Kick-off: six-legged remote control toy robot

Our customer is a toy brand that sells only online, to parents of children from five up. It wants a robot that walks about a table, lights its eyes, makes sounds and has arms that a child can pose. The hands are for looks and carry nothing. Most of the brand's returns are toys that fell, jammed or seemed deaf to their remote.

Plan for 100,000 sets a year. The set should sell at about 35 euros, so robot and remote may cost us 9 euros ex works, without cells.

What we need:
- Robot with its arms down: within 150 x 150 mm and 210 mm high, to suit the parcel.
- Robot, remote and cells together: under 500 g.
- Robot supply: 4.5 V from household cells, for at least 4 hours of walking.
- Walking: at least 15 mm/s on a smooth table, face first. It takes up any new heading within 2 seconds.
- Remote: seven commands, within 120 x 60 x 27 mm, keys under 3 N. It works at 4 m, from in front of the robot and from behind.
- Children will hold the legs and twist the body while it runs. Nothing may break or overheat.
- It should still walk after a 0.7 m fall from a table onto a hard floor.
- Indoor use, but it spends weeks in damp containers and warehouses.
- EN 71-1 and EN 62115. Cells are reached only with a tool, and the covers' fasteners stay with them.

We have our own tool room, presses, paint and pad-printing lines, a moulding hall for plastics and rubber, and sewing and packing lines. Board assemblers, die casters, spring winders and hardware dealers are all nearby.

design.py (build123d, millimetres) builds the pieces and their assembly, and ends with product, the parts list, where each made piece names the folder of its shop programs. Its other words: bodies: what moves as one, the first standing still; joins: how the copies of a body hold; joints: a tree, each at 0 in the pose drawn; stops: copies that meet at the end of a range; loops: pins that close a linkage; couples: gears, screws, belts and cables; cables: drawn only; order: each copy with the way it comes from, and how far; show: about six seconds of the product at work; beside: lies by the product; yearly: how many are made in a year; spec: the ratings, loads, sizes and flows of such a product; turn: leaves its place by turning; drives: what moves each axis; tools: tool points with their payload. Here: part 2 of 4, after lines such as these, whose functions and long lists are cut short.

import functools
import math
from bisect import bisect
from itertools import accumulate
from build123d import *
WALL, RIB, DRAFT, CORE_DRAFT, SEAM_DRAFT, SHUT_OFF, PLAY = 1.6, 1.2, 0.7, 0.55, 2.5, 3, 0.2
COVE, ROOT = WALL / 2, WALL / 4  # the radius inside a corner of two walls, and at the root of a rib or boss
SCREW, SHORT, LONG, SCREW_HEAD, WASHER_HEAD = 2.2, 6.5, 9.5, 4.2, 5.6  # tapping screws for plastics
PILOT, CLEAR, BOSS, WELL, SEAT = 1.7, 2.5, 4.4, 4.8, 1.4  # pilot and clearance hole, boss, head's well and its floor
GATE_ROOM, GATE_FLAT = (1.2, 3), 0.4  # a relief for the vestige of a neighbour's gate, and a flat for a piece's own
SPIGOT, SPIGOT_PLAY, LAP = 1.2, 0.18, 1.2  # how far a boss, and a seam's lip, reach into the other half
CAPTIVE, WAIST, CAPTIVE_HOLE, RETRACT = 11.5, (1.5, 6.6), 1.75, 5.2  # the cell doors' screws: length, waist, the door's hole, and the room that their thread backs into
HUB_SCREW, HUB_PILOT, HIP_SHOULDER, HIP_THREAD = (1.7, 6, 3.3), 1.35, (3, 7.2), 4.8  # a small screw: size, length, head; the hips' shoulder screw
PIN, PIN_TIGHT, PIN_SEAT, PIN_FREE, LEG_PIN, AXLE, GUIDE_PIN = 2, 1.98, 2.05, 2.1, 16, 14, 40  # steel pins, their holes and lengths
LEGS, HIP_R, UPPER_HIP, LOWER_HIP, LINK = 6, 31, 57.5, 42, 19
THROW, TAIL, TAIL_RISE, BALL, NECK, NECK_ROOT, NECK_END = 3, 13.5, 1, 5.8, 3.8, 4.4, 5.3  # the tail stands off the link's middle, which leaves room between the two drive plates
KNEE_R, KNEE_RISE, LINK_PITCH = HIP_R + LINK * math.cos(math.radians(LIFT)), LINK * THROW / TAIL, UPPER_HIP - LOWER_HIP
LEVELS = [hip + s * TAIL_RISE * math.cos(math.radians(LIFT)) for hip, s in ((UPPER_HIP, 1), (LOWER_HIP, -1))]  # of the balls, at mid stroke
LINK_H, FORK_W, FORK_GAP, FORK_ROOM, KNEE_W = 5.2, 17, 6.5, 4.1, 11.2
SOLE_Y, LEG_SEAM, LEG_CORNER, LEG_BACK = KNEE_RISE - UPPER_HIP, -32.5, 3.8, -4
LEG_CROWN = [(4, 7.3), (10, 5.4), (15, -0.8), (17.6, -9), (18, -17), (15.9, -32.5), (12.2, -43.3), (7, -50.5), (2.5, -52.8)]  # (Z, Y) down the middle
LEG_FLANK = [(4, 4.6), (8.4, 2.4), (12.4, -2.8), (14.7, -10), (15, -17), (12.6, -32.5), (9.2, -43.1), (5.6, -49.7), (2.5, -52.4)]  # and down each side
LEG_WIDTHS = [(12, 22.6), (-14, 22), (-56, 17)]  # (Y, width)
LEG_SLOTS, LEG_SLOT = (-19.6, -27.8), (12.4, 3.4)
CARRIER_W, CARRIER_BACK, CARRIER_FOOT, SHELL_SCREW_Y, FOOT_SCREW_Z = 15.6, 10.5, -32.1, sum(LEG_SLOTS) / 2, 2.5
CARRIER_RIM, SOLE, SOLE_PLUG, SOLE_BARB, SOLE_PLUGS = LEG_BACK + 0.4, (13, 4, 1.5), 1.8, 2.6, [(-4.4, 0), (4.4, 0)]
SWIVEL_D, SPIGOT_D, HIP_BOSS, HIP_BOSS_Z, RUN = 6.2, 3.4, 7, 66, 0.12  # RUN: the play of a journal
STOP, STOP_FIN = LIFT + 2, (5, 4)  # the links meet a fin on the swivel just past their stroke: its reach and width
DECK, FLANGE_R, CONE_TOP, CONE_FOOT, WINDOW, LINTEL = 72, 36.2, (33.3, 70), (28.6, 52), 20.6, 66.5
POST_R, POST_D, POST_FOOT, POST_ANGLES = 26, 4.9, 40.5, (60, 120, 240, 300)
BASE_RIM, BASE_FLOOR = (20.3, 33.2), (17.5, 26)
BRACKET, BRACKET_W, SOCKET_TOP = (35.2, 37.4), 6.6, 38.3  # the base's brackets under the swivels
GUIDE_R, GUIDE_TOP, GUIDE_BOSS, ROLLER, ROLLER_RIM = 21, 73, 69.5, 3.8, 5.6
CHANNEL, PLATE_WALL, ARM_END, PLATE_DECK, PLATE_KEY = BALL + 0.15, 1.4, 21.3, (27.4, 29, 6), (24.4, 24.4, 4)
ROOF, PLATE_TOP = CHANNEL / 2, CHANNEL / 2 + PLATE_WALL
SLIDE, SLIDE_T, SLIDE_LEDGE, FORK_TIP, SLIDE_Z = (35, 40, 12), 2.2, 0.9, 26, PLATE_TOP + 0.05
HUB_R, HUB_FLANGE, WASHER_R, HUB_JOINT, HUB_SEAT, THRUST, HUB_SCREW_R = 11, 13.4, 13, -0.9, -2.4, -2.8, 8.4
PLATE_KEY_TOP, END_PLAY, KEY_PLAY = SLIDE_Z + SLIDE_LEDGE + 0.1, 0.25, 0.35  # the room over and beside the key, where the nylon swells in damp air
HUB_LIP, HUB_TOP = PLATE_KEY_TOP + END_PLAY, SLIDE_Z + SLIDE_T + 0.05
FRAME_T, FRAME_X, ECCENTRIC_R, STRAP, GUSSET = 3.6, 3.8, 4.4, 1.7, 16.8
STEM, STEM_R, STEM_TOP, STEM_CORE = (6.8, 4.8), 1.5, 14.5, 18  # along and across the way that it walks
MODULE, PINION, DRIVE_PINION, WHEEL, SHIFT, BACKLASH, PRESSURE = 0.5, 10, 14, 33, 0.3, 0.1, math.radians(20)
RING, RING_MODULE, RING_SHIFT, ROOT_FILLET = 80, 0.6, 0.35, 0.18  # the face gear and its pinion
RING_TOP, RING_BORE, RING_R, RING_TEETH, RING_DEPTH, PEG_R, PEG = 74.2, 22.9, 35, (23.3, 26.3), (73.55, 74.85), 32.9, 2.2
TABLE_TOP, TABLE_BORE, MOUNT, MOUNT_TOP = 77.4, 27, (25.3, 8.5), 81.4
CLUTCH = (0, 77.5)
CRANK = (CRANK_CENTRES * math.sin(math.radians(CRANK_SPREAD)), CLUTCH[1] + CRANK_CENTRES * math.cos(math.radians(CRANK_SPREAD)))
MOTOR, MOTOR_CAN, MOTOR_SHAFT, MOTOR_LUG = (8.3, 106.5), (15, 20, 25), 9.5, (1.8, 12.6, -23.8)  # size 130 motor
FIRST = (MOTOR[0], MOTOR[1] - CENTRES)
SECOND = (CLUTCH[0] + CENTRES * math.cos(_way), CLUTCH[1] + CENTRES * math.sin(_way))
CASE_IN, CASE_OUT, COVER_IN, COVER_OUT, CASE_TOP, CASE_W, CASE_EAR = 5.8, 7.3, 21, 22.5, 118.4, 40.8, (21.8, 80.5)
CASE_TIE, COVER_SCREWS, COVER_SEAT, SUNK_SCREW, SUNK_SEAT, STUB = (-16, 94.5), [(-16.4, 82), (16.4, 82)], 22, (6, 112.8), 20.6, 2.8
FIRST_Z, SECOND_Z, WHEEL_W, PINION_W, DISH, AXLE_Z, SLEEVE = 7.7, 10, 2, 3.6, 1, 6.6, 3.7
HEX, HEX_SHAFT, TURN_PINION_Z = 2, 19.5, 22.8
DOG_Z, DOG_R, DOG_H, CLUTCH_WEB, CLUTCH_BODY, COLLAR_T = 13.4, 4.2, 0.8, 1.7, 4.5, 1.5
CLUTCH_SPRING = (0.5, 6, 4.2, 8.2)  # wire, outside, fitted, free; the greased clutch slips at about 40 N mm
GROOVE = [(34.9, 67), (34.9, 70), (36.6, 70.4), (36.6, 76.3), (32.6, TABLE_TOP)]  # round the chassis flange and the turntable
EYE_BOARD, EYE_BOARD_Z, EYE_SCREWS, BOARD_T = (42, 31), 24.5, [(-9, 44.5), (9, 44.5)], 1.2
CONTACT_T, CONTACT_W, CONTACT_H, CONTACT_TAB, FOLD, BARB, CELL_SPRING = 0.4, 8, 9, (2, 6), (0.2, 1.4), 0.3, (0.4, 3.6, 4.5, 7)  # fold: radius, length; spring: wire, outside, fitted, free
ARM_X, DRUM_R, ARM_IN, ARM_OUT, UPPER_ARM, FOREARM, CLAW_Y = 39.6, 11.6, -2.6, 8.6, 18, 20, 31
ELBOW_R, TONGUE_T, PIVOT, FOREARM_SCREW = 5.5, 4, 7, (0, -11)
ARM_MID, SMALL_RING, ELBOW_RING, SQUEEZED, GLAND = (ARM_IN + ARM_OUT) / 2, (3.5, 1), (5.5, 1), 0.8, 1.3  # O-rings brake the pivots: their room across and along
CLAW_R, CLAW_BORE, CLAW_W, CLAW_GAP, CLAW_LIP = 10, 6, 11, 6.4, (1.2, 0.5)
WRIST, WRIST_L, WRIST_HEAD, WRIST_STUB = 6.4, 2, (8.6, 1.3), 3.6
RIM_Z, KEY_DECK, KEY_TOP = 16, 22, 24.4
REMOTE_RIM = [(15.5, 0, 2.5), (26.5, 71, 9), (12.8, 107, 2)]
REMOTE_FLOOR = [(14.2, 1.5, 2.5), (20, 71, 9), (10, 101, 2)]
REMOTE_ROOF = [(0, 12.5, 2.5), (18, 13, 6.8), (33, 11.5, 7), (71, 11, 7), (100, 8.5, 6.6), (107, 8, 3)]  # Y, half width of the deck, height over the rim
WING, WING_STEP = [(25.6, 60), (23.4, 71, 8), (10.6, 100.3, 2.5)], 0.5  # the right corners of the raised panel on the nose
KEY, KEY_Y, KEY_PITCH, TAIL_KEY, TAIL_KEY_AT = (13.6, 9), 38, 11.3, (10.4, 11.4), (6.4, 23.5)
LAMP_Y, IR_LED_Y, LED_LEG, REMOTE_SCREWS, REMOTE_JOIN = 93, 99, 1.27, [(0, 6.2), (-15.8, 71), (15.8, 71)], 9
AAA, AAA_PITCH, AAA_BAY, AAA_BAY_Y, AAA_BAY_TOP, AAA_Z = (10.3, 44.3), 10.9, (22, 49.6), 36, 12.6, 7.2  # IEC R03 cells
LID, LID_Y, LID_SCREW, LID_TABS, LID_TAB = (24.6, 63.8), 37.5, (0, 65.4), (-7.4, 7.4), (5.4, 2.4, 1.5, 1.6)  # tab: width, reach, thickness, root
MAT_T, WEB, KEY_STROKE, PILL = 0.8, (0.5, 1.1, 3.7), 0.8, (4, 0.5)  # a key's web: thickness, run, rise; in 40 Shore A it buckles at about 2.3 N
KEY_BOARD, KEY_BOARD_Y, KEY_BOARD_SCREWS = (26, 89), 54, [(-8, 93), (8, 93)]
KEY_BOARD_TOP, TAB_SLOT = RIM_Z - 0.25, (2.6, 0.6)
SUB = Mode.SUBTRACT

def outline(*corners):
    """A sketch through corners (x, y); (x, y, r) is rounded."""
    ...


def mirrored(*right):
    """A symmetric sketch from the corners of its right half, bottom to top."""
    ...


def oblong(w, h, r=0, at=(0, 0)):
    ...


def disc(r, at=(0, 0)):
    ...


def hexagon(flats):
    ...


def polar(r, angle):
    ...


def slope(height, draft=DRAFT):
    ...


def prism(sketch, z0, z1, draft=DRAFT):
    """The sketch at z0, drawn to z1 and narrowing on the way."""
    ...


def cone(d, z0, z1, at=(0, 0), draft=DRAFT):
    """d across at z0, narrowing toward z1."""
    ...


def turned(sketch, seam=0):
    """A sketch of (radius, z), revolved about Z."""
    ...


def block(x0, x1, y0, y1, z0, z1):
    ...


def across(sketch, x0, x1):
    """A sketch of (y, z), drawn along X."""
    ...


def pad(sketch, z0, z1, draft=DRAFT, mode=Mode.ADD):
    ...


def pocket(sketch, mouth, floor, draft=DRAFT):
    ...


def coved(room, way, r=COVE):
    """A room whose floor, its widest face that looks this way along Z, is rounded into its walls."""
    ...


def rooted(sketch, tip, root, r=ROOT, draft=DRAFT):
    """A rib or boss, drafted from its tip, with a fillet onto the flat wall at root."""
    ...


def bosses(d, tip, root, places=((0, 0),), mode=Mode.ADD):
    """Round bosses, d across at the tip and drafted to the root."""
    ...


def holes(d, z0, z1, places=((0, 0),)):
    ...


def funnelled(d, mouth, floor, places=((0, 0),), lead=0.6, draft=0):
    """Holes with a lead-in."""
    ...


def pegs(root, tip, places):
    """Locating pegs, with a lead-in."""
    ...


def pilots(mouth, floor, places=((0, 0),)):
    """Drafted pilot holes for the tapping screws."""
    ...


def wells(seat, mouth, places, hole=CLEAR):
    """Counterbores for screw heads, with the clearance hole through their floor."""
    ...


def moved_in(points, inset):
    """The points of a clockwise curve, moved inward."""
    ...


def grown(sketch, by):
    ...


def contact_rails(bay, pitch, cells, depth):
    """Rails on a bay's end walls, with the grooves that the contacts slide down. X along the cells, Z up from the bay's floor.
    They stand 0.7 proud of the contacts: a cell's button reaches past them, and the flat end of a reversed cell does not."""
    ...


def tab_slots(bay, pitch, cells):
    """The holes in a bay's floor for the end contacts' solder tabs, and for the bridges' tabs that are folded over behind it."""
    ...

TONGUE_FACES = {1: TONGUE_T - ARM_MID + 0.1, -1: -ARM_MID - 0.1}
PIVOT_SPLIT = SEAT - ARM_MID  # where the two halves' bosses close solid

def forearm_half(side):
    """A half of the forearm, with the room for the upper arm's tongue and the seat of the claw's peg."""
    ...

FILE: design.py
def make_forearm_inner():
    back = ARM_IN - ARM_MID
    with BuildPart() as arm:
        add(forearm_half(-1))
        add(cone(PIVOT, TONGUE_FACES[-1], PIVOT_SPLIT, draft=0))
        add(cone(PIVOT + 0.1, back + 1, PIVOT_SPLIT + SPIGOT, FOREARM_SCREW))
        holes(BOSS + SPIGOT_PLAY, PIVOT_SPLIT, 0, [FOREARM_SCREW])
        wells(PIVOT_SPLIT - SEAT, back, [(0, 0), FOREARM_SCREW])
        holes(8.6, back, back + 0.6)
    return arm.part


WRIST_TOP = WRIST_L + WRIST_HEAD[1] + 0.05 - FOREARM  # the end of the claw's head, on which its O-ring lies
STUB_TOP = WRIST_TOP + 0.95


def make_claw():
    """Y up the arm from the elbow."""
    lips = disc(CLAW_R + CLAW_LIP[1], (0, -CLAW_Y)) & oblong(CLAW_GAP + 2 * CLAW_LIP[0], 12, 0, (0, -CLAW_Y - 8))
    ring = disc(CLAW_R, (0, -CLAW_Y)) + lips - disc(CLAW_BORE, (0, -CLAW_Y - 0.6)) - oblong(CLAW_GAP, 12, 0, (0, -CLAW_Y - 8))
    dish = disc(CLAW_R - 1.2, (0, -CLAW_Y)) - disc(CLAW_BORE + 1.2, (0, -CLAW_Y - 0.6)) - oblong(30, 12, 0, (0, -CLAW_Y - 9))
    r, head, stub, under = WRIST / 2, WRIST_HEAD[0] / 2, WRIST_STUB / 2, WRIST_TOP - WRIST_HEAD[1]
    peg = [(r, -FOREARM - 0.1, 0.4), (r, under), (head, under + 0.05), (head, WRIST_TOP - 0.05), (stub, WRIST_TOP), (stub, STUB_TOP - 0.2), (stub - 0.3, STUB_TOP), (0, STUB_TOP)]
    with BuildPart() as claw:
        for s in (-1, 1):
            pad(ring, 0, s * CLAW_W / 2, 1)
            pocket(dish, s * CLAW_W / 2, s * (CLAW_W / 2 - 1.6), 3)
            pocket(oblong(3.6, 1.4, 0.6, (0, -FOREARM - 3.3)), s * (CLAW_W / 2 - 1.6), s * 1.4, 1)  # it cores the root of the neck
        add(Solid.revolve(outline((0, -FOREARM - 2.4), (4.9, -FOREARM - 2.4), (4.9, -FOREARM - 0.2), *peg), 360, Axis.Y))
    return claw.part


# ---------------------------------------------------------------- legs

def leg_section(x, points, inset):
    p = [Vector(x, y, z) for z, y in moved_in(points, inset)]
    back = LEG_BACK + inset
    heel = [Vector(x, p[-1].Y + 2.4, back + 2.4), Vector(x, p[-1].Y + 8, back + 0.7)]
    corners = [heel[1], Vector(x, LEG_SEAM + 1, back), Vector(x, LEG_SEAM + 2, LEG_BACK - 3 - inset), Vector(x, p[0].Y + 0.8, LEG_BACK - 3 - inset), p[0]]
    return Wire([Edge.make_spline(p), Edge.make_three_point_arc(p[-1], *heel), *Wire.make_polygon(corners, close=False).edges()])


def leg_plan(inset):
    (y2, w2), (y1, w1), (y0, w0) = LEG_WIDTHS
    side = [(w0 / 2 - inset, y0), (w1 / 2 - inset, y1), (w2 / 2 - inset, y2)]
    return Face(Wire([Edge.make_three_point_arc(*side), Edge.make_line(side[2], (-side[2][0], y2)), Edge.make_three_point_arc(*[(-x, y) for x, y in side]), Edge.make_line((-side[0][0], y0), side[0])]))


@functools.cache
def leg_skin(inset=0.0):
    """Shell and foot as one solid: a crowned front between two flat flanks."""
    with BuildPart() as skin:
        add(Solid.make_loft([leg_section(-12, LEG_FLANK, inset), leg_section(0, LEG_CROWN, inset), leg_section(12, LEG_FLANK, inset)]))
        pad(leg_plan(inset), LEG_BACK - 6, 22, DRAFT, Mode.INTERSECT)
    return skin.part


def leg_notch():
    return across(outline((LEG_CORNER - 0.3, LEG_BACK - 1), (LEG_CORNER + 0.1, 2.6, 1.5), (9, 5.6), (12, LEG_BACK - 1)), -13, 13)


def above_ankle(back=LEG_BACK):
    """All that lies above the seam between shell and foot."""
    return across(outline(*[(LEG_SEAM + math.copysign(slope(z - LEG_BACK, SEAM_DRAFT), z - LEG_BACK), z) for z in (back, 22)], (12, 22), (12, back)), -13, 13)


def make_leg_shell():
    with BuildPart() as shell:
        add(leg_skin())
        add(above_ankle(), mode=Mode.INTERSECT)
        add(leg_skin(1.5) + prism(leg_plan(1.5), LEG_BACK - 6, 3, DRAFT), mode=SUB)
        add(leg_notch(), mode=SUB)
        add([prism(oblong(*LEG_SLOT, 0.4, (0, y)), 12, 20, -2) for y in LEG_SLOTS], mode=SUB)
        bosses(BOSS - 0.2, CARRIER_BACK, 16.6, [(0, SHELL_SCREW_Y)])
        pilots(CARRIER_BACK, 16.1, [(0, SHELL_SCREW_Y)])
    return shell.part


FOOT = Pos(0, 0, FOOT_SCREW_Z) * Rot(-90, 0, 0)  # Z up the foot's screw


def foot_room(wall):
    return leg_skin(wall) & block(-13, 13, SOLE_Y + SOLE[2] + RIB, LEG_SEAM + 0.95, -12, 22)


def make_foot_tip():
    (w, d, t), floor, room = SOLE, SOLE_Y + SOLE[2] + RIB, foot_room(1.5).solid()
    with BuildPart() as foot:
        add(leg_skin())
        add(above_ankle(LEG_BACK - 5), mode=SUB)
        add(room.fillet(COVE, [e for e in room.edges() if e.center().Y < LEG_SEAM and abs(e.center().X) > SOLE_PLUGS[1][0]]), mode=SUB)  # the flanks are rounded into the other walls
        add([FOOT * cone(SOLE_BARB + 0.3, floor, floor + 6, at, -DRAFT) for at in SOLE_PLUGS], mode=SUB)
        add(FOOT * cone(BOSS, CARRIER_FOOT, SOLE_Y + t + 0.6, draft=-DRAFT))
        add(FOOT * cone(PILOT, CARRIER_FOOT, CARRIER_FOOT - SHORT, draft=0), mode=SUB)
        add(FOOT * prism(oblong(w + 0.1, d + 0.1, 1.2), SOLE_Y + t, SOLE_Y, 0), mode=SUB)
        add(FOOT * cone(2.6, SOLE_Y + t, LEG_SEAM - SHORT - RIB), mode=SUB)
        add([FOOT * cone(SOLE_PLUG, SOLE_Y + t, floor, at, 0) for at in SOLE_PLUGS], mode=SUB)
    return foot.part


def make_sole():
    w, d, t = SOLE
    with BuildPart() as sole:
        with BuildSketch():
            RectangleRounded(w, d, 1.2)
        extrude(amount=t)
        with Locations(*SOLE_PLUGS):  # barbed plugs through the foot's floor
            add(turned(outline((0, t), (SOLE_PLUG / 2, t), (SOLE_PLUG / 2, t + RIB), (SOLE_BARB / 2, t + RIB + 0.05), (SOLE_BARB / 2, t + RIB + 0.4), (0.7, t + RIB + 1.8), (0, t + RIB + 1.8))))
        with GridLocations(w / 4, 0, 3, 1):
            Box(1, d, 0.8, mode=SUB)
    return sole.part


def carrier_room():
    """The channel for the links' eyes, and the slot for the foot's screw. Both are open at one end, so their sides lean for the mould's shut-off."""
    floor, back = CARRIER_FOOT + SEAT - slope(FOOT_SCREW_Z - CARRIER_RIM), CARRIER_BACK - SEAT
    channel = prism(oblong(KNEE_W + 2 * PLAY + 2 * slope(LINK_H / 2 - CARRIER_RIM, SHUT_OFF), 40, 0, (0, floor + 18)), CARRIER_RIM, back, SHUT_OFF)
    slot = oblong(CLEAR + 2 * slope(FOOT_SCREW_Z - CARRIER_RIM, SHUT_OFF), 4, 0, (0, CARRIER_FOOT + 1))
    channel = (channel & prism(oblong(CARRIER_W, 44, 0, (0, floor + 22)), CARRIER_RIM, back)).solid()
    return [channel.fillet(COVE, [e for e in channel.edges() if e.center().Z > CARRIER_RIM + 1 and e.center().Y < LINK_H]), prism(slot, CARRIER_RIM, FOOT_SCREW_Z + CLEAR / 2, SHUT_OFF)]


def make_leg_carrier():
    back, top = CARRIER_RIM, LINK_H / 2 + 0.7
    foot = CARRIER_FOOT - 2.6
    with BuildPart() as carrier:
        pad(oblong(CARRIER_W + 0.2, top - CARRIER_FOOT, 0, (0, (top + CARRIER_FOOT) / 2 - slope(FOOT_SCREW_Z - back))), back, CARRIER_BACK)
        add(across(outline((top + 1, 2.6), (-4.6, CARRIER_BACK + 1), (top + 1, CARRIER_BACK + 1)), -9, 9), mode=SUB)
        for s in (-1, 1):  # spigots in the foot
            pad(oblong(1.6, 3.6, 0, (s * (CARRIER_W / 2 - 0.9), foot + 1.8)), back + 1.6, CARRIER_BACK - 1)
        add(carrier_room(), mode=SUB)
        add(rooted(disc(BOSS / 2 + RIB - 0.05, (0, SHELL_SCREW_Y)), CARRIER_BACK + 4, CARRIER_BACK))  # a sleeve round the shell's boss: only black shows in the slots
        bosses(BOSS, CARRIER_BACK, CARRIER_BACK + 4, [(0, SHELL_SCREW_Y)], SUB)
        holes(CLEAR, 0, CARRIER_BACK, [(0, SHELL_SCREW_Y)])
        add([Plane.YZ * cone(PIN_FREE, -9, 9, (y, 0), 0) for y in (0, -LINK_PITCH)], mode=SUB)
    return carrier.part


def link(tail):
    """X outward from the hip pin, Y along it: a fork at the hip, a ribbed beam, an eye at the knee."""
    r, back = LINK_H / 2, -FORK_ROOM - 2.2
    inner = [(back, 3.5), (back + 2.4, FORK_W / 2)] if tail else [(-r, FORK_W / 2)]
    plan = [*inner, (7.6, FORK_W / 2), (11, KNEE_W / 2), (LINK + r, KNEE_W / 2)]
    ends = [(back, -r), (back, r)] if tail else [(-r, -r, r - 0.1), (-r, r, r - 0.1)]
    with BuildPart() as part:
        pad(outline(*[(x, -y) for x, y in plan], *plan[::-1]), -r, r, 0)
        add(Plane.XZ * prism(outline(*ends, (LINK + r, r, r - 0.1), (LINK + r, -r, r - 0.1)), -FORK_W, FORK_W, 0), mode=Mode.INTERSECT)
        if tail:  # a cored ball on a square neck that grows toward the fork
            sections = ((-TAIL, NECK), (NECK_END - TAIL, NECK), (back, NECK_ROOT), (-FORK_ROOM, NECK_ROOT))
            add(Solid.make_loft([Plane.YZ.offset(x) * oblong(w, w, 0, (0, TAIL_RISE)).outer_wire() for x, w in sections], ruled=True))
            add(Pos(-TAIL, 0, TAIL_RISE) * Rot(0, 90, 0) * Solid.make_sphere(BALL / 2))
            for s in (-1, 1):
                add([prism(oblong(2, 2, 0, (-TAIL - 2, 2 * t)), TAIL_RISE + s * BALL / 2, TAIL_RISE + s, 1) for t in (-1, 1)], mode=SUB)
        pocket(oblong(2 * FORK_ROOM, FORK_GAP, 1.2), -r, r, 0)
        for s in (-1, 1):
            pocket(oblong(5.4, 2.3, 0.4, (1.4, s * (FORK_W + FORK_GAP) / 4)), -r, r, 0)
            for x0, x1, y0, y1 in ((5.3, 8.4, 6.6, 6.1), (9.5, 12.6, 4.8, 4.2), (13.7, 16.6, 4.2, 4.2)):
                pocket(outline((x0, -y0), (x1, -y1), (x1, y1), (x0, y0)), s * r, s * 0.7, 1)
        add([Plane.XZ * cone(d, -FORK_W, FORK_W, (x, 0), 0) for x, d in ((0, PIN_FREE), (LINK, PIN_TIGHT))], mode=SUB)
    return part.part


def make_lever():
    return link(True)


def make_guide_link():
    return link(False)


def make_hip_swivel():
    """Z up the swing axis from the floor, X outward, Y along the pins."""
    r, s, foot, shoulder_z, top = SWIVEL_D / 2, SPIGOT_D / 2, BRACKET[0] + PLAY, SOCKET_TOP + 0.15, HIP_BOSS_Z - 0.1
    reach, width = STOP_FIN
    clear = [(x, LINK_H / 2 / math.cos(math.radians(STOP)) + slope(x, STOP)) for x in (1, reach)]
    with BuildPart() as swivel:
        add(turned(outline((0, foot), (s - 0.5, foot), (s, foot + 0.7), (s, shoulder_z), (r - 0.3, shoulder_z), (r, shoulder_z + 0.3), (r, top - 0.3), (r - 0.3, top), (0, top)), 90))
        fin = outline(*[(x, LOWER_HIP + z) for x, z in clear], *[(x, UPPER_HIP - z) for x, z in clear[::-1]])
        add(Plane.XZ * prism(fin, -width / 2, width / 2, 0))  # its upper end stops a leg that is pulled down, its lower end one that is pushed up
        for way in (-1, 1):
            add(Plane.XZ * prism(oblong(1.2, LINK_PITCH - 4.4, 0.5, (0, (LOWER_HIP + UPPER_HIP) / 2)), way * r, way * 0.7, 1), mode=SUB)
        add([Plane.XZ * cone(PIN_TIGHT, -FORK_W, FORK_W, (0, z), 0) for z in (LOWER_HIP, UPPER_HIP)], mode=SUB)
        holes(PILOT, top, top - HIP_THREAD - 0.8)
    return swivel.part


# ---------------------------------------------------------------- chassis

HIPS = [polar(HIP_R, 360 / LEGS * k - 90) for k in range(LEGS)]
POSTS, PEGS = [polar(POST_R, a) for a in POST_ANGLES], [polar(PEG_R, a) for a in POST_ANGLES]
GUIDES = [(-GUIDE_R, 0), (GUIDE_R, 0)]


def make_chassis():
    (r1, z1), (r0, z0) = CONE_TOP, CONE_FOOT
    with BuildPart() as chassis:
        add(turned(outline((r0 - 1.8, z0), (r0, z0), (r1, z1), (34.6, z1 + 0.05), (FLANGE_R, z1 + 0.45), (FLANGE_R, DECK), (r1 - 1.6, DECK), (r1 - 1.8, z1)), 15))
        window = Plane.XZ * prism(mirrored((WINDOW / 2 + 1.6, z0 - 1), (WINDOW / 2 + 0.1, z0 + 1.6, 2), (WINDOW / 2 - 0.1, LINTEL, 1)), 20, 40, 0)
        with PolarLocations(0, LEGS):
            add(window, mode=SUB)
        with PolarLocations(HIP_R, LEGS, start_angle=-90):  # the hips' bearings lean outward, for draft on both sides of the wall
            add(Solid.extrude(Pos(-0.1, 0, HIP_BOSS_Z) * Rot(0, 0, 30) * hexagon(HIP_BOSS), (0.2, 0, DECK - HIP_BOSS_Z)))
        add([cone(POST_D, z0, z, at) for at in POSTS for z in (POST_FOOT, z0 + 4.5)])
        pocket(oblong(0.8, 16, 0, (FLANGE_R, 0)), z1, DECK, 0)  # a flat keeps the gate off the skirt
        pegs(DECK, RING_TOP - PLAY, PEGS)  # they clock the ring gear
        add([cone(HIP_SHOULDER[0] + RUN / 2, HIP_BOSS_Z, DECK, at, -CORE_DRAFT) for at in HIPS], mode=SUB)
        pilots(POST_FOOT, POST_FOOT + SHORT, POSTS)
        add([cone(2.4, z0 + 4.5, POST_FOOT + SHORT + RIB, at) for at in POSTS], mode=SUB)
    return chassis.part


def under_base():
    """All that lies under the slant of the base's four bosses."""
    return turned(outline((22, BASE_FLOOR[1]), (34, BASE_FLOOR[1]), (34, POST_FOOT + 1), (22, BASE_RIM[1] - 3)), 15)


def bracket_plans():
    """A tee on each side of the base carries two swivels' sockets; a vee between two posts carries the front and the rear one."""
    (x, y), w, post = HIPS[2], BRACKET_W / 2, POSTS[0]
    half = [(GUIDE_R, w), (x - 2.5, w, 1), (x - 2.5, y), (x + 2.5, y)]
    tee = outline(*[(c[0], -c[1], *c[2:]) for c in half], (HIP_R + 1, 0), *half[::-1])
    vee = mirrored((0, HIP_R - 2.6), (post[0] - 1.2, post[1] - 1.8), (post[0] + 1.2, post[1] + 1.8), (0, HIP_R + 2.6))
    return [Rot(0, 0, a) * plan for a in (0, 180) for plan in (tee, vee)]


def make_base():
    (r1, z1), (r0, z0), (under, over) = BASE_RIM, BASE_FLOOR, BRACKET
    rib_y, pin_foot = (BRACKET_W - PLATE_WALL) / 2, GUIDE_TOP - GUIDE_PIN - PLAY
    with BuildPart() as room:
        add(turned(outline((0, z1), (r1 - 1.7, z1), (r0 - 1.1, z0 + WALL, 1.5), (0, z0 + WALL)), 15))
        add([prism(oblong(2 * r1, RIB, 0, (0, s * rib_y)), z1, z0, -CORE_DRAFT) for s in (-1, 1)], mode=SUB)  # they tie the two tees together
        fillet([e for e in room.edges() if e.center().Z < z1 - 0.1 and e.bounding_box().size.Y < PLAY], RIB / 2)
    with BuildPart() as base:
        add(turned(outline((0, z0), (r0, z0, 3), (r1, z1), (0, z1)), 15))
        for a in POST_ANGLES:
            add(Rot(0, 0, a) * prism(oblong(7.4, 6, 0, (POST_R - 3.6, 0)), z1 - 2, z1, 0))
        add([cone(WELL + 2 * RIB + 0.2, z1, z, at) for at in POSTS for z in (z1 - 2, POST_FOOT + 1.2)])
        add(under_base(), mode=SUB)
        gusset = Plane.XZ * prism(outline((r0, z0 + 2), (HIP_R - 3, under), (GUIDE_R, under), (GUIDE_R - PLAY, z1), (r0, z1)), -BRACKET_W, BRACKET_W, 0)
        add([Rot(0, 0, a) * (gusset & prism(oblong(HIP_R, PLATE_WALL, 0, (GUIDE_R, s * rib_y)), under, z0, CORE_DRAFT)) for a in (0, 180) for s in (-1, 1)])
        add(room.part, mode=SUB)
        add([prism(plan, under, over, 0) for plan in bracket_plans()])
        add([cone(HIP_BOSS - 0.4, under, over, at, 0) for at in HIPS] + [cone(SWIVEL_D - PLAY, over, SOCKET_TOP, at, 0) for at in HIPS])
        add([cone(BOSS + 0.4, z1, z, at) for at in GUIDES for z in (pin_foot - RIB, over)])
        wells(POST_FOOT - SEAT, z1 - 3, POSTS)
        holes(POST_D + 0.1, POST_FOOT, POST_FOOT + 2, POSTS)
        funnelled(SPIGOT_D + RUN, SOCKET_TOP, under, HIPS)
        for at in GUIDES:  # slots: the pins are backed only across the forks, so the two mouldings may shrink apart
            pocket(oblong(PIN + 0.6, PIN + 0.06, PIN / 2, at), pin_foot, over, -CORE_DRAFT)
            pocket(oblong(PIN + 1.7, PIN + 1.16, PIN / 2 + 0.55, at), over, over - 0.5, 45)
    return base.part


def involute(r, count, shift, module):
    """Half the angle that a tooth takes at radius r."""
    pitch, inv = module * count / 2, lambda a: math.tan(a) - a
    return (module * (math.pi / 2 + 2 * shift * math.tan(PRESSURE)) - BACKLASH / 2) / (2 * pitch) + inv(PRESSURE) - inv(math.acos(min(1, pitch * math.cos(PRESSURE) / r)))


@functools.cache
def teeth(count, module=MODULE, shift=SHIFT):
    """The sketch of a spur gear, a tooth on +X. Pinions are shifted outward and have rounded roots; wheels are shifted inward."""
    shift, pitch = shift if count < WHEEL else -shift, module * count / 2
    root, tip = pitch - module * (1.25 - shift), pitch + module * ((0.88 if count < WHEEL else 1) + shift)
    start, edges = max(pitch * math.cos(PRESSURE), root + 0.1), []
    for k in range(count):
        at = lambda r, s, k=k: polar(r, 360 / count * k + s * math.degrees(involute(max(r, start), count, shift, module)))
        for s in (-1, 1):
            edges += [Edge.make_line(at(root, s), at(start, s)), Edge.make_three_point_arc(at(start, s), at((start + tip) / 2, s), at(tip, s))]
        edges += [Edge.make_line(at(tip, -1), at(tip, 1)), Edge.make_line(at(root, 1), at(root, -1, k + 1))]
    face = Face(Wire(edges))
    if count < WHEEL:
        face = face.fillet_2d(ROOT_FILLET, [v for v in face.vertices() if math.hypot(v.X, v.Y) < root + 0.05])
    return face if face.normal_at().Z > 0 else -face


def crown_tooth():
    """One tooth of the face gear: at each radius, the rack that meshes with the pinion there."""
    wires, (root, top) = [], RING_DEPTH
    for radius in RING_TEETH:
        r = radius * PINION / RING
        lean = math.tan(math.acos(RING_MODULE * PINION / 2 * math.cos(PRESSURE) / r))
        half = lambda z: r * (math.pi / PINION - involute(r, PINION, RING_SHIFT, RING_MODULE)) - 0.06 - (z - CLUTCH[1] + r) * lean
        wires.append(Wire.make_polygon([(radius, s * half(z), z) for s, z in ((-1, root - 0.05), (1, root - 0.05), (1, top), (-1, top))]))
    return Solid.make_loft(wires, ruled=True)


HIP_HEAD = HIP_BOSS_Z - 0.1 + HIP_SHOULDER[1]  # the underside of the hip screws' heads, which keep the ring gear on the chassis


def make_ring_gear():
    root, step = RING_DEPTH[0], TABLE_BORE - PLAY
    with BuildPart() as ring:
        add(turned(outline((RING_BORE, DECK), (RING_R, DECK), (RING_R, RING_TOP - 0.4), (RING_R - 0.4, RING_TOP), (step, RING_TOP), (step, root), (RING_BORE, root)), 15))
        for x, _ in GUIDES:
            pad(oblong(2.4, BOSS + 1.6, 0, (x + math.copysign(1.2, x), 0)), DECK, root, 0)
        add([cone(BOSS + 0.2, DECK, z, at, 0) for at in GUIDES for z in (root, GUIDE_BOSS)])
        funnelled(PIN - 0.06, GUIDE_BOSS, GUIDE_TOP, GUIDES, 0.3)
        holes(HIP_SHOULDER[0] + 0.6, DECK, RING_TOP, HIPS)
        holes(WASHER_HEAD + 0.4, HIP_HEAD - 0.15, RING_TOP, HIPS)
        pocket(oblong(1.2, 16, 0, (RING_R, 0)), DECK, RING_TOP, 0)  # a flat keeps the gate off the running face
        for a in POST_ANGLES:  # radial slots centre it on the pegs, however it shrinks
            add(Rot(0, 0, a) * prism(oblong(PEG + 0.7, PEG + PLAY, PEG / 2, (PEG_R, 0)), DECK, RING_TOP, 0), mode=SUB)
        with PolarLocations(0, RING):
            add(crown_tooth())
    return ring.part


MOUNTS = [MOUNT, (-MOUNT[0], -MOUNT[1])]


def make_turntable():
    (r1, z1), (r0, z0), foot = GROOVE[-2], GROOVE[-1], RING_TOP + SEAT
    rim = r1 - 0.25
    with BuildPart() as table:
        add(turned(outline((TABLE_BORE, RING_TOP), (RING_R + 0.25, RING_TOP), (RING_R + 0.3, DECK + 0.4), (rim, DECK + 0.4), (rim - 0.05, z1 + 0.3 * (z0 - z1) / (r1 - r0)), (r0, z0), (TABLE_BORE + 0.05, z0))))
        add(turned(outline((TABLE_BORE + 0.95, RING_TOP), (34.05, RING_TOP), (34, foot), (TABLE_BORE + 1, foot))), mode=SUB)  # grease groove
        holes(WASHER_HEAD + 0.2, foot, z0, HIPS)  # the way to the hips' screws
        bosses(BOSS, MOUNT_TOP, foot, MOUNTS)
        pilots(MOUNT_TOP, foot, MOUNTS)
    return table.part


# ---------------------------------------------------------------- drive plates and frames

ARM_W, RIDGE = CHANNEL + 2 * PLATE_WALL + 0.2, 0.7  # of a channel's outside, and of the tongue on its walls
WELD_BITE, WELD_TONGUE_H = 0.25, 0.55  # as moulded, a tongue is so much thicker, and so high; its melt fills the deck's groove


def arm_plan():
    return oblong(ARM_W, ARM_END - HUB_R + 1, 0, (0, -(ARM_END + HUB_R - 1) / 2))


def ball_channel():
    """The way of one lever's ball, along -Y, with a lead-in at its mouth."""
    w = CHANNEL / 2 - slope(ROOF, CORE_DRAFT)
    return prism(mirrored((w + 0.4, -ARM_END - 0.05), (w, 0.5 - ARM_END), (w, 1 - HUB_R)), -ROOF, ROOF, -CORE_DRAFT)


def channel_lip(side):
    """The lead-in of a channel's floor (-1) or roof (1)."""
    return across(outline((-ARM_END, side * ROOF), (0.5 - ARM_END, side * ROOF), (-ARM_END, side * (ROOF + 0.4))), 0.1 - CHANNEL / 2, CHANNEL / 2 - 0.1)


def tongues(play=0.0):
    """On the outer half of a channel's walls: they locate the deck, and melt into it as a shear joint."""
    return [block(s * (ARM_W / 2 - RIDGE - play), s * (ARM_W / 2 + play), -ARM_END - play, play - WASHER_R, ROOF, ROOF + RIDGE) for s in (-1, 1)]


def make_drive_plate():
    """A ring that turns on the hub, with three channels for the levers' balls."""
    with BuildPart() as plate:
        with PolarLocations(0, 3):
            pad(arm_plan(), ROOF, -PLATE_TOP, CORE_DRAFT)
            add(tongues())
        holes(2 * (WASHER_R + PLAY), THRUST, -PLATE_TOP)
        add(cone(2 * WASHER_R, ROOF, THRUST))
        add(cone(2 * HUB_R + 0.26, THRUST, ROOF, draft=-CORE_DRAFT), mode=SUB)
        with PolarLocations(0, 3):
            add([ball_channel(), channel_lip(-1)], mode=SUB)
    return plate.part


def make_plate_deck():
    """Welded on the plate, it closes the channels into tunnels; the cross slide runs on its square key."""
    with BuildPart() as deck:
        pad(oblong(*PLATE_DECK), ROOF, PLATE_TOP, 0)
        pad(oblong(*PLATE_KEY), PLATE_TOP, PLATE_KEY_TOP, 0)
        with PolarLocations(0, 3):
            pad(arm_plan(), ROOF, PLATE_TOP, 0)
            add([*tongues(0.02), channel_lip(1)], mode=SUB)
        holes(2 * (HUB_R + PLAY), ROOF, HUB_LIP)
    return deck.part


def make_cross_slide():
    """It slides along Y on the plate's key, under the hub's flange, and along X on the two rollers."""
    reach, slot = THROW + 0.3, ROLLER + 0.15
    with BuildPart() as slide:
        with BuildSketch():
            RectangleRounded(*SLIDE)
            add(mirrored((HUB_FLANGE, -9.2), (FORK_TIP, -4.2, 1), (FORK_TIP, 4.2, 1), (HUB_FLANGE, 9.2)))
            RectangleRounded(PLATE_KEY[0] + KEY_PLAY, PLATE_KEY[1] + 2 * reach, PLATE_KEY[2], mode=SUB)
            with Locations((-GUIDE_R - reach, 0), (GUIDE_R + reach, 0)):
                SlotCenterToCenter(4 * reach, slot, mode=SUB)
        extrude(amount=SLIDE_T)
        with BuildSketch(Plane.XY.offset(SLIDE_LEDGE)):
            SlotCenterToCenter(2 * reach, 2 * (HUB_FLANGE + PLAY), rotation=90)
        extrude(amount=SLIDE_T, mode=SUB)
        with GridLocations(2 * FORK_TIP - 1.8, slot + 1.2, 2, 2):  # barbs keep the rollers in the forks
            add(cone(1.6, 0, SLIDE_T, draft=0))
    return slide.part


ROLLER_END = SLIDE_T / 2 + 1.1


def make_guide_roller():
    r, rim, neck = ROLLER / 2, ROLLER_RIM / 2, SLIDE_T / 2 + 0.1
    with BuildPart() as roller:
        add(turned(outline((0, -ROLLER_END), (rim - 0.8, -ROLLER_END), (rim, 0.1 - ROLLER_END), (rim, -neck - 0.05), (r, -neck), (r, neck), (rim, neck + 0.05), (rim, ROLLER_END - 0.1), (rim - 0.8, ROLLER_END), (0, ROLLER_END))))
        for s in (-1, 1):
            funnelled(PIN_FREE, s * ROLLER_END, 0, lead=0.8)
    return roller.part


HUB_SCREWS = [polar(HUB_SCREW_R, a) for a in (0, 102, -102)]


def stem_slot():
    """The way for the other frame's stem."""
    return oblong(STEM[1] + 0.6, STEM[0] + 4 * THROW + 0.6, STEM_R + 0.3, (FRAME_X, 0))


def stem_socket(grow=0.04):
    return oblong(STEM[1] + 2 * grow, STEM[0] + 2 * grow, STEM_R + grow, (-FRAME_X, 0))


def make_hub():
    """A flanged cup, open below. With its washer it holds plate and cross slide together as one stack, and the frame's stem runs through its socket."""
    with BuildPart() as hub:
        add(turned(outline((0, HUB_TOP), (HUB_FLANGE, HUB_TOP), (HUB_FLANGE, HUB_LIP), (HUB_R + 0.05, HUB_LIP), (HUB_R - 0.02, HUB_JOINT), (HUB_R - RIB, HUB_JOINT), (HUB_R - RIB - 0.07, HUB_LIP), (0, HUB_LIP)), 15))
        pocket(oblong(2 * GATE_FLAT, 10, 0, (-HUB_FLANGE, 0)), HUB_LIP, HUB_TOP, 0)
        pad(stem_socket(PLATE_WALL), HUB_LIP, HUB_JOINT)
        bosses(2 * HUB_SCREW[0], HUB_JOINT, HUB_LIP, HUB_SCREWS)
        add([cone(2 * HUB_SCREW[0], HUB_JOINT, HUB_JOINT - 0.5, at, 5) for at in HUB_SCREWS[1:]])  # spigots in the washer
        for x, y in HUB_SCREWS:  # ties to the wall
            add(Rot(0, 0, math.degrees(math.atan2(y, x))) * prism(oblong(2, 2 * HUB_SCREW[0] - 0.2, 0, (HUB_SCREW_R + 1, 0)), HUB_JOINT, HUB_LIP, -CORE_DRAFT))
        add([prism(oblong(RIB, 3, 0, (HUB_SCREWS[1][0] - 0.6, s * 5.6)), HUB_JOINT, HUB_LIP, -CORE_DRAFT) for s in (-1, 1)])
        pocket(stem_socket(), HUB_TOP, HUB_JOINT, 0)
        pocket(stem_slot(), HUB_TOP, HUB_LIP, 0)
        pocket(oblong(STEM[1] + 0.8, 2 * HUB_FLANGE, 0, (FRAME_X, 0)), HUB_JOINT, HUB_LIP, CORE_DRAFT)
        holes(HUB_PILOT, HUB_JOINT - 0.5, HUB_SEAT + HUB_SCREW[1] + 0.6, HUB_SCREWS)
    return hub.part

def make_hub_washer():
    """A dished washer, whose flange carries the drive plate."""
    face = THRUST - 0.05
    with BuildPart() as washer:
        add(turned(outline((0, HUB_JOINT), (HUB_R - 0.4, HUB_JOINT), (HUB_R - 0.02, HUB_JOINT - 0.4), (HUB_R - 0.02, face), (WASHER_R, face), (WASHER_R, -PLATE_TOP), (HUB_R - 0.8, -PLATE_TOP), (HUB_R - 0.9, HUB_SEAT), (0, HUB_SEAT)), 15))
        pocket(stem_slot(), face, -PLATE_TOP, 0)
        pocket(oblong(STEM[1] + 0.8, 2 * HUB_FLANGE, 0, (FRAME_X, 0)), HUB_JOINT, face, 0)
        holes(2 * HUB_SCREW[0] + 0.06, HUB_JOINT, HUB_JOINT - 0.5, HUB_SCREWS[1:])
        holes(HUB_SCREW[0] + 0.3, HUB_JOINT, HUB_SEAT, HUB_SCREWS)
        holes(CLEAR, HUB_JOINT, HUB_SEAT, [(-FRAME_X, 0)])
    return washer.part


def stem_core(level):
    """The pilot hole in a stem runs on as its core."""
    tip = level + HUB_JOINT - CRANK[1]
    return Rot(-90, 0, 0) * cone(PILOT + 0.08, tip, min(tip + STEM_CORE, -STEM_TOP), draft=CORE_DRAFT)


def frame(level):
    """X backward and Y up from between the cranks: two straps, an eye round the clutch shaft, a gusset, a stem down to the hub at that level."""
    eye, eye_r, strap, tip = (0, CLUTCH[1] - CRANK[1]), THROW + 1.5, ECCENTRIC_R + 0.05, level + HUB_JOINT - CRANK[1]
    cranks, stem = [(s * CRANK[0], 0) for s in (-1, 1)], prism(oblong(*STEM, STEM_R), tip, -STEM_TOP, 0)
    with BuildPart() as part:
        with BuildSketch():
            with Locations(*cranks):
                Circle(strap + STRAP)
            with Locations(eye):
                Circle(eye_r + STRAP)
            with Locations((0, 3.6)):
                Rectangle(2 * CRANK[0], 2)
            add(mirrored((STEM[0] / 2 - STEM_R, -GUSSET - 1.2), (CRANK[0] + 4.4, -4), (CRANK[0], 0)))
        extrude(amount=FRAME_T / 2, both=True)
        add(Rot(-90, 0, 0) * stem.chamfer(0.5, None, [e for e in stem.edges() if e.bounding_box().size.Z < 0.1]))
        holes(2 * strap, -FRAME_T, FRAME_T, cranks)
        holes(2 * eye_r, -FRAME_T, FRAME_T, [eye])
        add(stem_core(level), mode=SUB)
    return part.part


def make_short_frame():
    return frame(LEVELS[0])


def make_long_frame():
    return frame(LEVELS[1])


# ---------------------------------------------------------------- gearbox

def case_outline(inset=0.0):
    w = CASE_W / 2 - inset
    return mirrored((w, TABLE_TOP - 9 * bool(inset)), (w, 99, 20), (w - 2.6, CASE_TOP - inset, 9 - inset))


def case_plate():
    return case_outline() + disc(3.2, CLUTCH)


def motor_section(play=0.0, at=(0, 0)):
    return disc(MOTOR_CAN[1] / 2 + play, at) & oblong(MOTOR_CAN[0] + 2 * play, 30, 0, at)


def make_gear_case():
    other, back = (-MOTOR[0], MOTOR[1]), (-CASE_TIE[0], CASE_TIE[1])
    with BuildPart() as case:
        for end, face in ((0, CASE_IN), (COVER_IN, CASE_OUT)):
            pad(case_outline(), CASE_OUT, end)
            pocket(case_outline(1.5), face, end, -CORE_DRAFT)
        pad(disc(3.2, CLUTCH), CASE_IN, CASE_OUT, 0)
        ears = [(s * CASE_EAR[0], CASE_EAR[1]) for s in (1, -1)]  # a peg and a socket line the two halves up
        add([cone(BOSS + 0.4, CASE_OUT, 0, at) for at in ears])
        pegs(0, -2.4, ears[:1])
        add(cone(PEG, CASE_OUT, SEAT, ears[0], CORE_DRAFT), mode=SUB)
        funnelled(PEG + SPIGOT_PLAY - 2 * slope(CASE_OUT, CORE_DRAFT), 0, CASE_OUT, ears[1:], 0.3, CORE_DRAFT)
        bosses(BOSS, -CASE_IN, CASE_IN, [back])
        bosses(BOSS, COVER_IN, CASE_OUT, COVER_SCREWS)
        add([prism(oblong(3, 3.8, 0, (x + math.copysign(1.5, x), y)), COVER_IN, CASE_OUT, -CORE_DRAFT) for x, y in COVER_SCREWS])
        bosses(BOSS, SUNK_SEAT - SEAT, CASE_OUT, [SUNK_SCREW])
        add([cone(SLEEVE, z + DISH - 0.15, CASE_OUT, at, -CORE_DRAFT) for at, z in ((FIRST, FIRST_Z), (SECOND, SECOND_Z))])
        add(cone(6.4, CASE_OUT, SECOND_Z - 0.4, CLUTCH))
        pilots(-CASE_IN, 0.6, [back])
        pilots(COVER_IN, CASE_OUT + 3, [*COVER_SCREWS, SUNK_SCREW])
        holes(CLEAR, 0, CASE_OUT, [CASE_TIE])
        add([cone(PIN + 0.02, AXLE_Z, SECOND_Z + DISH, at, -CORE_DRAFT) for at in (FIRST, SECOND)], mode=SUB)
        holes(SLEEVE + RUN, AXLE_Z, COVER_IN, [CLUTCH])
        holes(HEX + 0.7, 0, AXLE_Z, [CLUTCH])
        holes(STUB + 0.1, 0, CASE_OUT, [(s * CRANK[0], CRANK[1]) for s in (-1, 1)])
        holes(6.2, 0, CASE_OUT, [MOTOR])
        pocket(motor_section(0.1, other), CASE_IN, CASE_OUT, 0)
        pocket(oblong(2 * MOTOR_LUG[0] + 2.6, 6, 0, (other[0], CASE_TOP)), MOTOR_CAN[2] - CASE_IN - 3, COVER_IN, -DRAFT)  # for the motor's terminals
    return case.part


def make_gear_cover():
    other, end = (-MOTOR[0], MOTOR[1]), MOTOR_CAN[2] - CASE_IN
    with BuildPart() as cover:
        pad(case_plate(), COVER_IN, COVER_OUT, 0)
        add([cone(SLEEVE, z + WHEEL_W + PINION_W + 0.15, COVER_IN, at, -DRAFT) for at, z in ((FIRST, FIRST_Z), (SECOND, SECOND_Z))])
        add(cone(12.6, COVER_IN, end, other, 0))
        pad(oblong(7, SEAT + 0.1, 0, (MOUNT[1], MOUNT_TOP + SEAT / 2)), COVER_OUT, MOUNT[0] + 2.6, CORE_DRAFT)
        pocket(oblong(CLEAR, 4, 0, (MOUNT[1], MOUNT_TOP + 1)), MOUNT[0] - CLEAR / 2, MOUNT[0] + 3, -DRAFT)
        holes(PIN_SEAT, 10, AXLE_Z + AXLE + PLAY, [FIRST, SECOND])
        holes(SLEEVE + RUN, 10, COVER_OUT, [CLUTCH])
        holes(10.2, 10, COVER_OUT, [other])
        wells(COVER_SEAT, COVER_OUT, COVER_SCREWS)
        add(cone(WELL + 2 * RIB, COVER_IN, SUNK_SEAT - SEAT, SUNK_SCREW, 0))
        wells(SUNK_SEAT, COVER_OUT, [SUNK_SCREW])
    return cover.part


def make_motor_pinion():
    with BuildPart() as pinion:
        extrude(teeth(PINION), PINION_W)
        holes(PIN_TIGHT, 0, PINION_W)
    return pinion.part


def hexagon_bore(flats, mouth, floor):
    """A hexagon hole with a lead-in."""
    pocket(hexagon(flats), mouth, floor, 0)
    pocket(hexagon(flats + 0.4), mouth, mouth + math.copysign(0.4, floor - mouth), 26)


def make_drive_pinion():
    """It is pressed on until it lies flush with the shaft's end."""
    with BuildPart() as pinion:
        extrude(teeth(DRIVE_PINION), PINION_W)
        hexagon_bore(HEX - 0.06, PINION_W, 0)
    return pinion.part


def make_turn_pinion():
    with BuildPart() as pinion:
        extrude(teeth(PINION, RING_MODULE, RING_SHIFT), PINION_W)
        hexagon_bore(HEX - 0.06, 0, PINION_W)
    return pinion.part


def make_compound_gear():
    with BuildPart() as gear:
        extrude(teeth(WHEEL), WHEEL_W)
        extrude(teeth(PINION), WHEEL_W + PINION_W)
        pocket(disc(6.1), 0, DISH, 5)
        holes(PIN + 0.1, 0, WHEEL_W + PINION_W)
    return gear.part


def make_crank_wheel():
    face = FRAME_X - FRAME_T / 2 - PLAY
    with BuildPart() as crank:
        extrude(teeth(WHEEL), face, both=True)
        for s in (-1, 1):
            add(cone(2 * ECCENTRIC_R, 0, s * (CASE_IN - 0.15), (0, s * THROW), 0))
            add(cone(STUB - 0.01, 0, s * (CASE_OUT + 0.1), (0, 0), 0))
            add(cone(4.4, s * CASE_IN, -s * 0.4, (0, s * (THROW + 0.9))), mode=SUB)
    return crank.part


def dogs(play=0.0):
    """Six ridges with sloping flanks, on which the clutch slips."""
    ridge = across(mirrored((DOG_H + 0.3 + play, 0), (0.3 + play, DOG_H + play)), CLUTCH_BODY / 2 - 0.3, DOG_R + play)
    return [Rot(0, 0, 60 * k) * ridge for k in range(6)]


def make_clutch_hub():
    """Its sleeve runs in the case at one end and in the cover at the other; the shaft slides into it from either."""
    r, start, end, seat = SLEEVE / 2, AXLE_Z + 0.15 - DOG_Z, COVER_OUT - DOG_Z, CLUTCH_WEB + CLUTCH_SPRING[2]
    with BuildPart() as hub:
        add(turned(outline((0, start), (r - 0.1, start), (r, start + 0.3), (r, -1), (DOG_R + 0.15, -1), (DOG_R + 0.15, 0), (CLUTCH_BODY / 2, 0), (CLUTCH_BODY / 2 - 0.06, seat), (r, seat), (r, end - 0.3), (r - 0.1, end), (0, end))))
        add(dogs())
        for mouth in (start, end):
            hexagon_bore(HEX + 0.06, mouth, 0)
    return hub.part


def make_clutch_wheel():
    with BuildPart() as wheel:
        extrude(Pos(0, 0, -0.8) * teeth(WHEEL), CLUTCH_WEB + 0.8)
        holes(2 * DOG_R + 1.5, -0.8, 0)
        add(dogs(0.04), mode=SUB)
        holes(CLUTCH_BODY + 0.15, 0, WHEEL_W)
    return wheel.part


def make_clutch_collar():
    """It is pressed down to the hub's shoulder, which sets the spring's length; the cover backs it."""
    with BuildPart() as collar:
        Cylinder(CLUTCH_SPRING[1] / 2 + 0.3, COLLAR_T, align=(Align.CENTER, Align.CENTER, Align.MIN))
        funnelled(SLEEVE - 0.08, 0, COLLAR_T, lead=0.1)
    return collar.part


def make_hexagon_shaft():
    with BuildPart() as shaft:
        extrude(hexagon(HEX), HEX_SHAFT)
    return shaft.part


def coil(wire, outer, fitted, _free):
    with BuildPart() as spring:
        with BuildSketch():
            Circle(outer / 2)
            Circle(outer / 2 - wire, mode=SUB)
        extrude(amount=fitted)
    return spring.part


def make_clutch_spring():
    return coil(*CLUTCH_SPRING)


# ---------------------------------------------------------------- remote

def remote_outline(corners, inset=0.0):
    (x0, y0, r0), (x1, y1, r1), (x2, y2, r2) = corners
    return mirrored((x0 - 0.9 * inset, y0 + inset, max(r0 - inset, 0.8)), (x1 - 1.05 * inset, y1, r1 - inset), (x2 - 0.7 * inset, y2 - inset, max(r2 - inset, 0.8)))


def remote_tub(inset=0.0):
    return Solid.make_loft([Pos(0, 0, z) * remote_outline(c, k * inset).outer_wire() for c, z, k in ((REMOTE_FLOOR, inset, 0.85), (REMOTE_RIM, RIM_Z, 1.05))], ruled=True)


def roof_facets(inset=0.0):
    """The faceted top: a deck down the middle, falling to the rim on each side."""
    (x0, y0, _), (x1, y1, _), (x2, y2, _) = REMOTE_RIM
    wires = []
    for y, deck, high in REMOTE_ROOF:
        rim = x0 + (x1 - x0) * (y - y0) / (y1 - y0) if y <= y1 else x1 + (x2 - x1) * (y - y1) / (y2 - y1)
        half = [(rim + 1, RIM_Z - 3 - inset), (rim + 1, RIM_Z + 1.4 - 1.15 * inset), (deck - inset / 4, RIM_Z + high - inset)]
        wires.append(Wire.make_polygon([(x, y + (y == y2) - (y == y0), z) for x, z in half + [(-x, z) for x, z in half[::-1]]]))
    return Solid.make_loft(wires, ruled=True)


def remote_roof(inset=0.0):
    return roof_facets(inset) & prism(remote_outline(REMOTE_RIM, inset), RIM_Z - inset / 4, RIM_Z + 9, 4)


def key_outlines(grow=0.0):
    """Five keys in a column, the last with a pointed nose, and two side by side at the tail."""
    w, h, u, v = KEY[0] / 2 + grow, KEY[1] / 2 + grow, TAIL_KEY[0] / 2 + grow, TAIL_KEY[1] / 2 + grow
    column = [oblong(2 * w, 2 * h, 1.3 + grow, (0, KEY_Y + k * KEY_PITCH)) for k in range(4)]
    nose = Pos(0, KEY_Y + 4 * KEY_PITCH) * mirrored((w, -h, 1.3 + grow), (w, h - 2, 2), (w - 3.4, h + 1, 2))
    tail = [outline(*[(s * (TAIL_KEY_AT[0] + x), TAIL_KEY_AT[1] + y, r) for x, y, r in ((-u, -v, 1.4), (u - 1, -v, 3), (u, v - 4, 2), (u - 3.4, v, 2), (-u, v, 1.4))][::s]) for s in (-1, 1)]
    return [*column, nose, *tail]


KEY_CENTRES = [(0, KEY_Y + k * KEY_PITCH) for k in range(5)] + [(s * TAIL_KEY_AT[0], TAIL_KEY_AT[1]) for s in (-1, 1)]
AAA_CELLS = Pos(0, AAA_BAY_Y, AAA_BAY_TOP) * Rot(0, 0, 90) * Rot(180, 0, 0)
AAA_ROOM, AAA_AXIS = AAA_BAY[::-1], AAA_BAY_TOP - AAA_Z


def ir_window():
    return Plane.XZ * cone(5.2, -IR_LED_Y - 1, -IR_LED_Y - 12, (0, RIM_Z), 0)


def make_remote_top():
    w, u = KEY[0] / 2 + 1.4, TAIL_KEY_AT[0] + TAIL_KEY[0] / 2 + 0.9
    with BuildPart() as room:
        add(remote_roof(WALL + 0.6))
        bosses(BOSS, KEY_BOARD_TOP - 2, RIM_Z + 9, REMOTE_SCREWS, SUB)
        add([prism(oblong(RIB, 54, 0, (s * (KEY[0] / 2 + 3), KEY_Y + 2 * KEY_PITCH)), KEY_BOARD_TOP + MAT_T, RIM_Z + 9, -DRAFT) for s in (-1, 1)], mode=SUB)  # they press the mat
    with BuildPart() as top:
        add(remote_roof())
        add(room.part, mode=SUB)
        add([cone(BOSS + 0.05, RIM_Z, REMOTE_JOIN, at) for at in REMOTE_SCREWS])
        tail, nose = TAIL_KEY_AT[1], KEY_Y + 4 * KEY_PITCH
        pocket(mirrored((u - 1, tail - 6.8, 3), (u, tail + 3), (w, tail + 8.6), (w, nose + 3), (w - 4, nose + 6.4), (1.1, nose + 6.4), (1.1, WING[-1][1] + 0.6)), KEY_DECK, KEY_DECK + 3, -25)
        border = block(-30, 30, WING[0][1], 110, RIM_Z, RIM_Z + 9) - prism(mirrored(*WING), RIM_Z, RIM_Z + 9, 0)
        add(border - Pos(0, 0, -WING_STEP) * roof_facets(), mode=SUB)
        holes(6, KEY_DECK, KEY_DECK + 3, [(0, LAMP_Y)])
        add([prism(key, KEY_DECK + 1, RIM_Z + 2.5, 0) for key in key_outlines(0.45)], mode=SUB)
        holes(3.4, RIM_Z, KEY_DECK, [(0, LAMP_Y)])
        pilots(REMOTE_JOIN, REMOTE_JOIN + SHORT, REMOTE_SCREWS)
        add(ir_window(), mode=SUB)
    return top.part


def lid_outline(grow=0.0):
    return oblong(LID[0] + 2 * grow, LID[1] + 2 * grow, 2 + grow, (0, LID_Y))


LID_SEAT = 2  # depth of the head of the lid's screw


def make_remote_base():
    with BuildPart() as room:
        add(coved(remote_tub(WALL), -1))
        pad(oblong(LID[0] + 5, LID[1] + 6, 2, (0, LID_Y - 1.3)), 2 * WALL - 0.2, 0, 0, SUB)  # the cell bay
        add(rooted(oblong(AAA_BAY[0] + 2 * RIB, AAA_BAY[1] + 2 * RIB, 1.5, (0, AAA_BAY_Y)), AAA_BAY_TOP + RIB, 2 * WALL - 0.2, RIB / 2), mode=SUB)
        bosses(WELL + 2 * RIB, REMOTE_JOIN + 1.2, 0, REMOTE_SCREWS, SUB)
        bosses(WELL + 4 * RIB + 0.4, LID_SEAT + SEAT + RIB, 0, [LID_SCREW], SUB)
        bosses(CLEAR + 2 * RIB, AAA_BAY_TOP + RIB, 0, [LID_SCREW], SUB)
        pad(oblong(3, 3, 0, (0, AAA_BAY_Y + AAA_BAY[1] / 2 + 2)), AAA_BAY_TOP, 0, -DRAFT, SUB)
        add([rooted(disc(BOSS / 2, at), KEY_BOARD_TOP - BOARD_T, WALL) for at in KEY_BOARD_SCREWS], mode=SUB)
        add([prism(oblong(RIB, 44, 0, (x, AAA_BAY_Y + 1)), KEY_BOARD_TOP - BOARD_T, AAA_BAY_TOP, 0) for x in (-9.6, 9.6)], mode=SUB)
    with BuildPart() as base:
        add(remote_tub())
        fillet(base.faces().sort_by(Axis.Z)[0].edges(), 1.5)
        add(room.part, mode=SUB)
        pocket(lid_outline(0.15), 0, WALL, 0)
        pocket(oblong(*GATE_ROOM, 0.4, (LID[0] / 2, LID_Y)), 0, WALL, 0)
        add(coved(prism(oblong(*AAA_BAY, COVE, (0, AAA_BAY_Y)), AAA_BAY_TOP, 0, -DRAFT), 1, RIB / 2), mode=SUB)
        add(AAA_CELLS * contact_rails(AAA_ROOM, AAA_PITCH, 2, AAA_AXIS + CONTACT_H / 2))
        add([AAA_CELLS * slot for slot in tab_slots(AAA_ROOM, AAA_PITCH, 2)], mode=SUB)
        wells(REMOTE_JOIN - SEAT, 0, REMOTE_SCREWS)
        holes(BOSS + 0.05, REMOTE_JOIN, REMOTE_JOIN + 2, REMOTE_SCREWS)
        holes(WELL + 2 * RIB + 0.3, 0, LID_SEAT + SEAT, [LID_SCREW])
        add(cone(CLEAR + 0.1, LID_SEAT + SEAT, LID_SEAT + WAIST[1], LID_SCREW, CORE_DRAFT), mode=SUB)
        pilots(LID_SEAT + WAIST[1], AAA_BAY_TOP + RIB, [LID_SCREW])
        (w, reach, _, root), tail = LID_TAB, LID_Y - LID[1] / 2
        add([block(x - w / 2 - 0.3, x + w / 2 + 0.3, tail - reach - 0.3, tail + root + reach + 0.2, WALL, 2 * WALL + 0.4) for x in LID_TABS], mode=SUB)
        pilots(KEY_BOARD_TOP - BOARD_T, WALL + 2, KEY_BOARD_SCREWS)
        add(ir_window(), mode=SUB)
    return base.part


def make_remote_lid():
    """Three ribs beside the cells keep it from bowing out of its tabs."""
    (w, reach, t, root), tail, under = LID_TAB, LID_Y - LID[1] / 2, WALL + 0.1
    tab = outline((tail + root, WALL), (tail + root, under + t), (tail - reach, under + t - 0.3), (tail - reach, under + 0.2), (tail - reach + 0.6, under), (tail, under), (tail, WALL))
    with BuildPart() as lid:
        pad(lid_outline(), 0, WALL, 0)
        add(cone(WELL + 2 * RIB, 0, LID_SEAT + SEAT, LID_SCREW))
        wells(LID_SEAT, 0, [LID_SCREW], CAPTIVE_HOLE)
        add([across(tab, x - w / 2, x + w / 2) for x in LID_TABS])
        add([prism(oblong(RIB, AAA_BAY[1] - 6, 0, (x, AAA_BAY_Y)), WALL, WALL + high) for x, high in ((0, 3.2), (0.8 - AAA_BAY[0] / 2, 2), (AAA_BAY[0] / 2 - 0.8, 2))])
    return lid.part


def make_key_mat():
    """Z up from the board. Each key stands on a tall slanting web that buckles under a finger; grooves let the air out from under it."""
    (t, run, rise), top = WEB, KEY_TOP - KEY_BOARD_TOP
    level, lean, wide = MAT_T + rise, math.degrees(math.atan2(run, rise)), t * math.hypot(run, rise) / rise
    with BuildPart() as mat:
        pad(mirrored((KEY_BOARD[0] / 2 + 0.4, 15.8, 2), (KEY_BOARD[0] / 2 + 0.4, 31), (11.4, 33), (11.4, 90.4, 2)), 0, MAT_T, 0)
        for key, at in zip(key_outlines(), KEY_CENTRES):
            pad(key, level, MAT_T, -lean)
            stub = prism(key, level, top, 1)
            add(stub.fillet(0.7, stub.faces().sort_by(Axis.Z)[-1].edges()))
            pocket(grown(key, -wide), level, MAT_T, -lean)
            pocket(grown(key, run - wide), MAT_T, 0, 0)
            add(cone(PILL[0], level, KEY_STROKE + PILL[1], at, 0))  # it carries the carbon pill
        for x, y0, y1 in ((0, KEY_Y, 91), (-TAIL_KEY_AT[0], 15, TAIL_KEY_AT[1]), (TAIL_KEY_AT[0], 15, TAIL_KEY_AT[1])):
            pocket(oblong(1.4, y1 - y0, 0, (x, (y0 + y1) / 2)), 0, 0.25, 0)
    return mat.part


# ---------------------------------------------------------------- contacts and boards

def contact_corners(width, tab):
    """The right half of a flat contact: X across the cells, Y from the cells' axis toward the bay's floor."""
    w, h, t = width / 2, CONTACT_H / 2, CONTACT_TAB[0] / 2
    barbs = [corner for y in (-2.5, 1) for corner in ((w - BARB, y), (w, y + 0.1), (w, y + 0.5), (w - BARB, y + 2))]  # they bite into the groove
    return [(w - BARB, -h, 0.5), *barbs, (w - BARB, h, 0.5), *([(t, h, 0.4), (t, h + tab, 0.5)] if tab else [])]


def contact(width, tab=0.0):
    with BuildPart() as plate:
        extrude(mirrored(*contact_corners(width, tab)), CONTACT_T)
    return plate.part
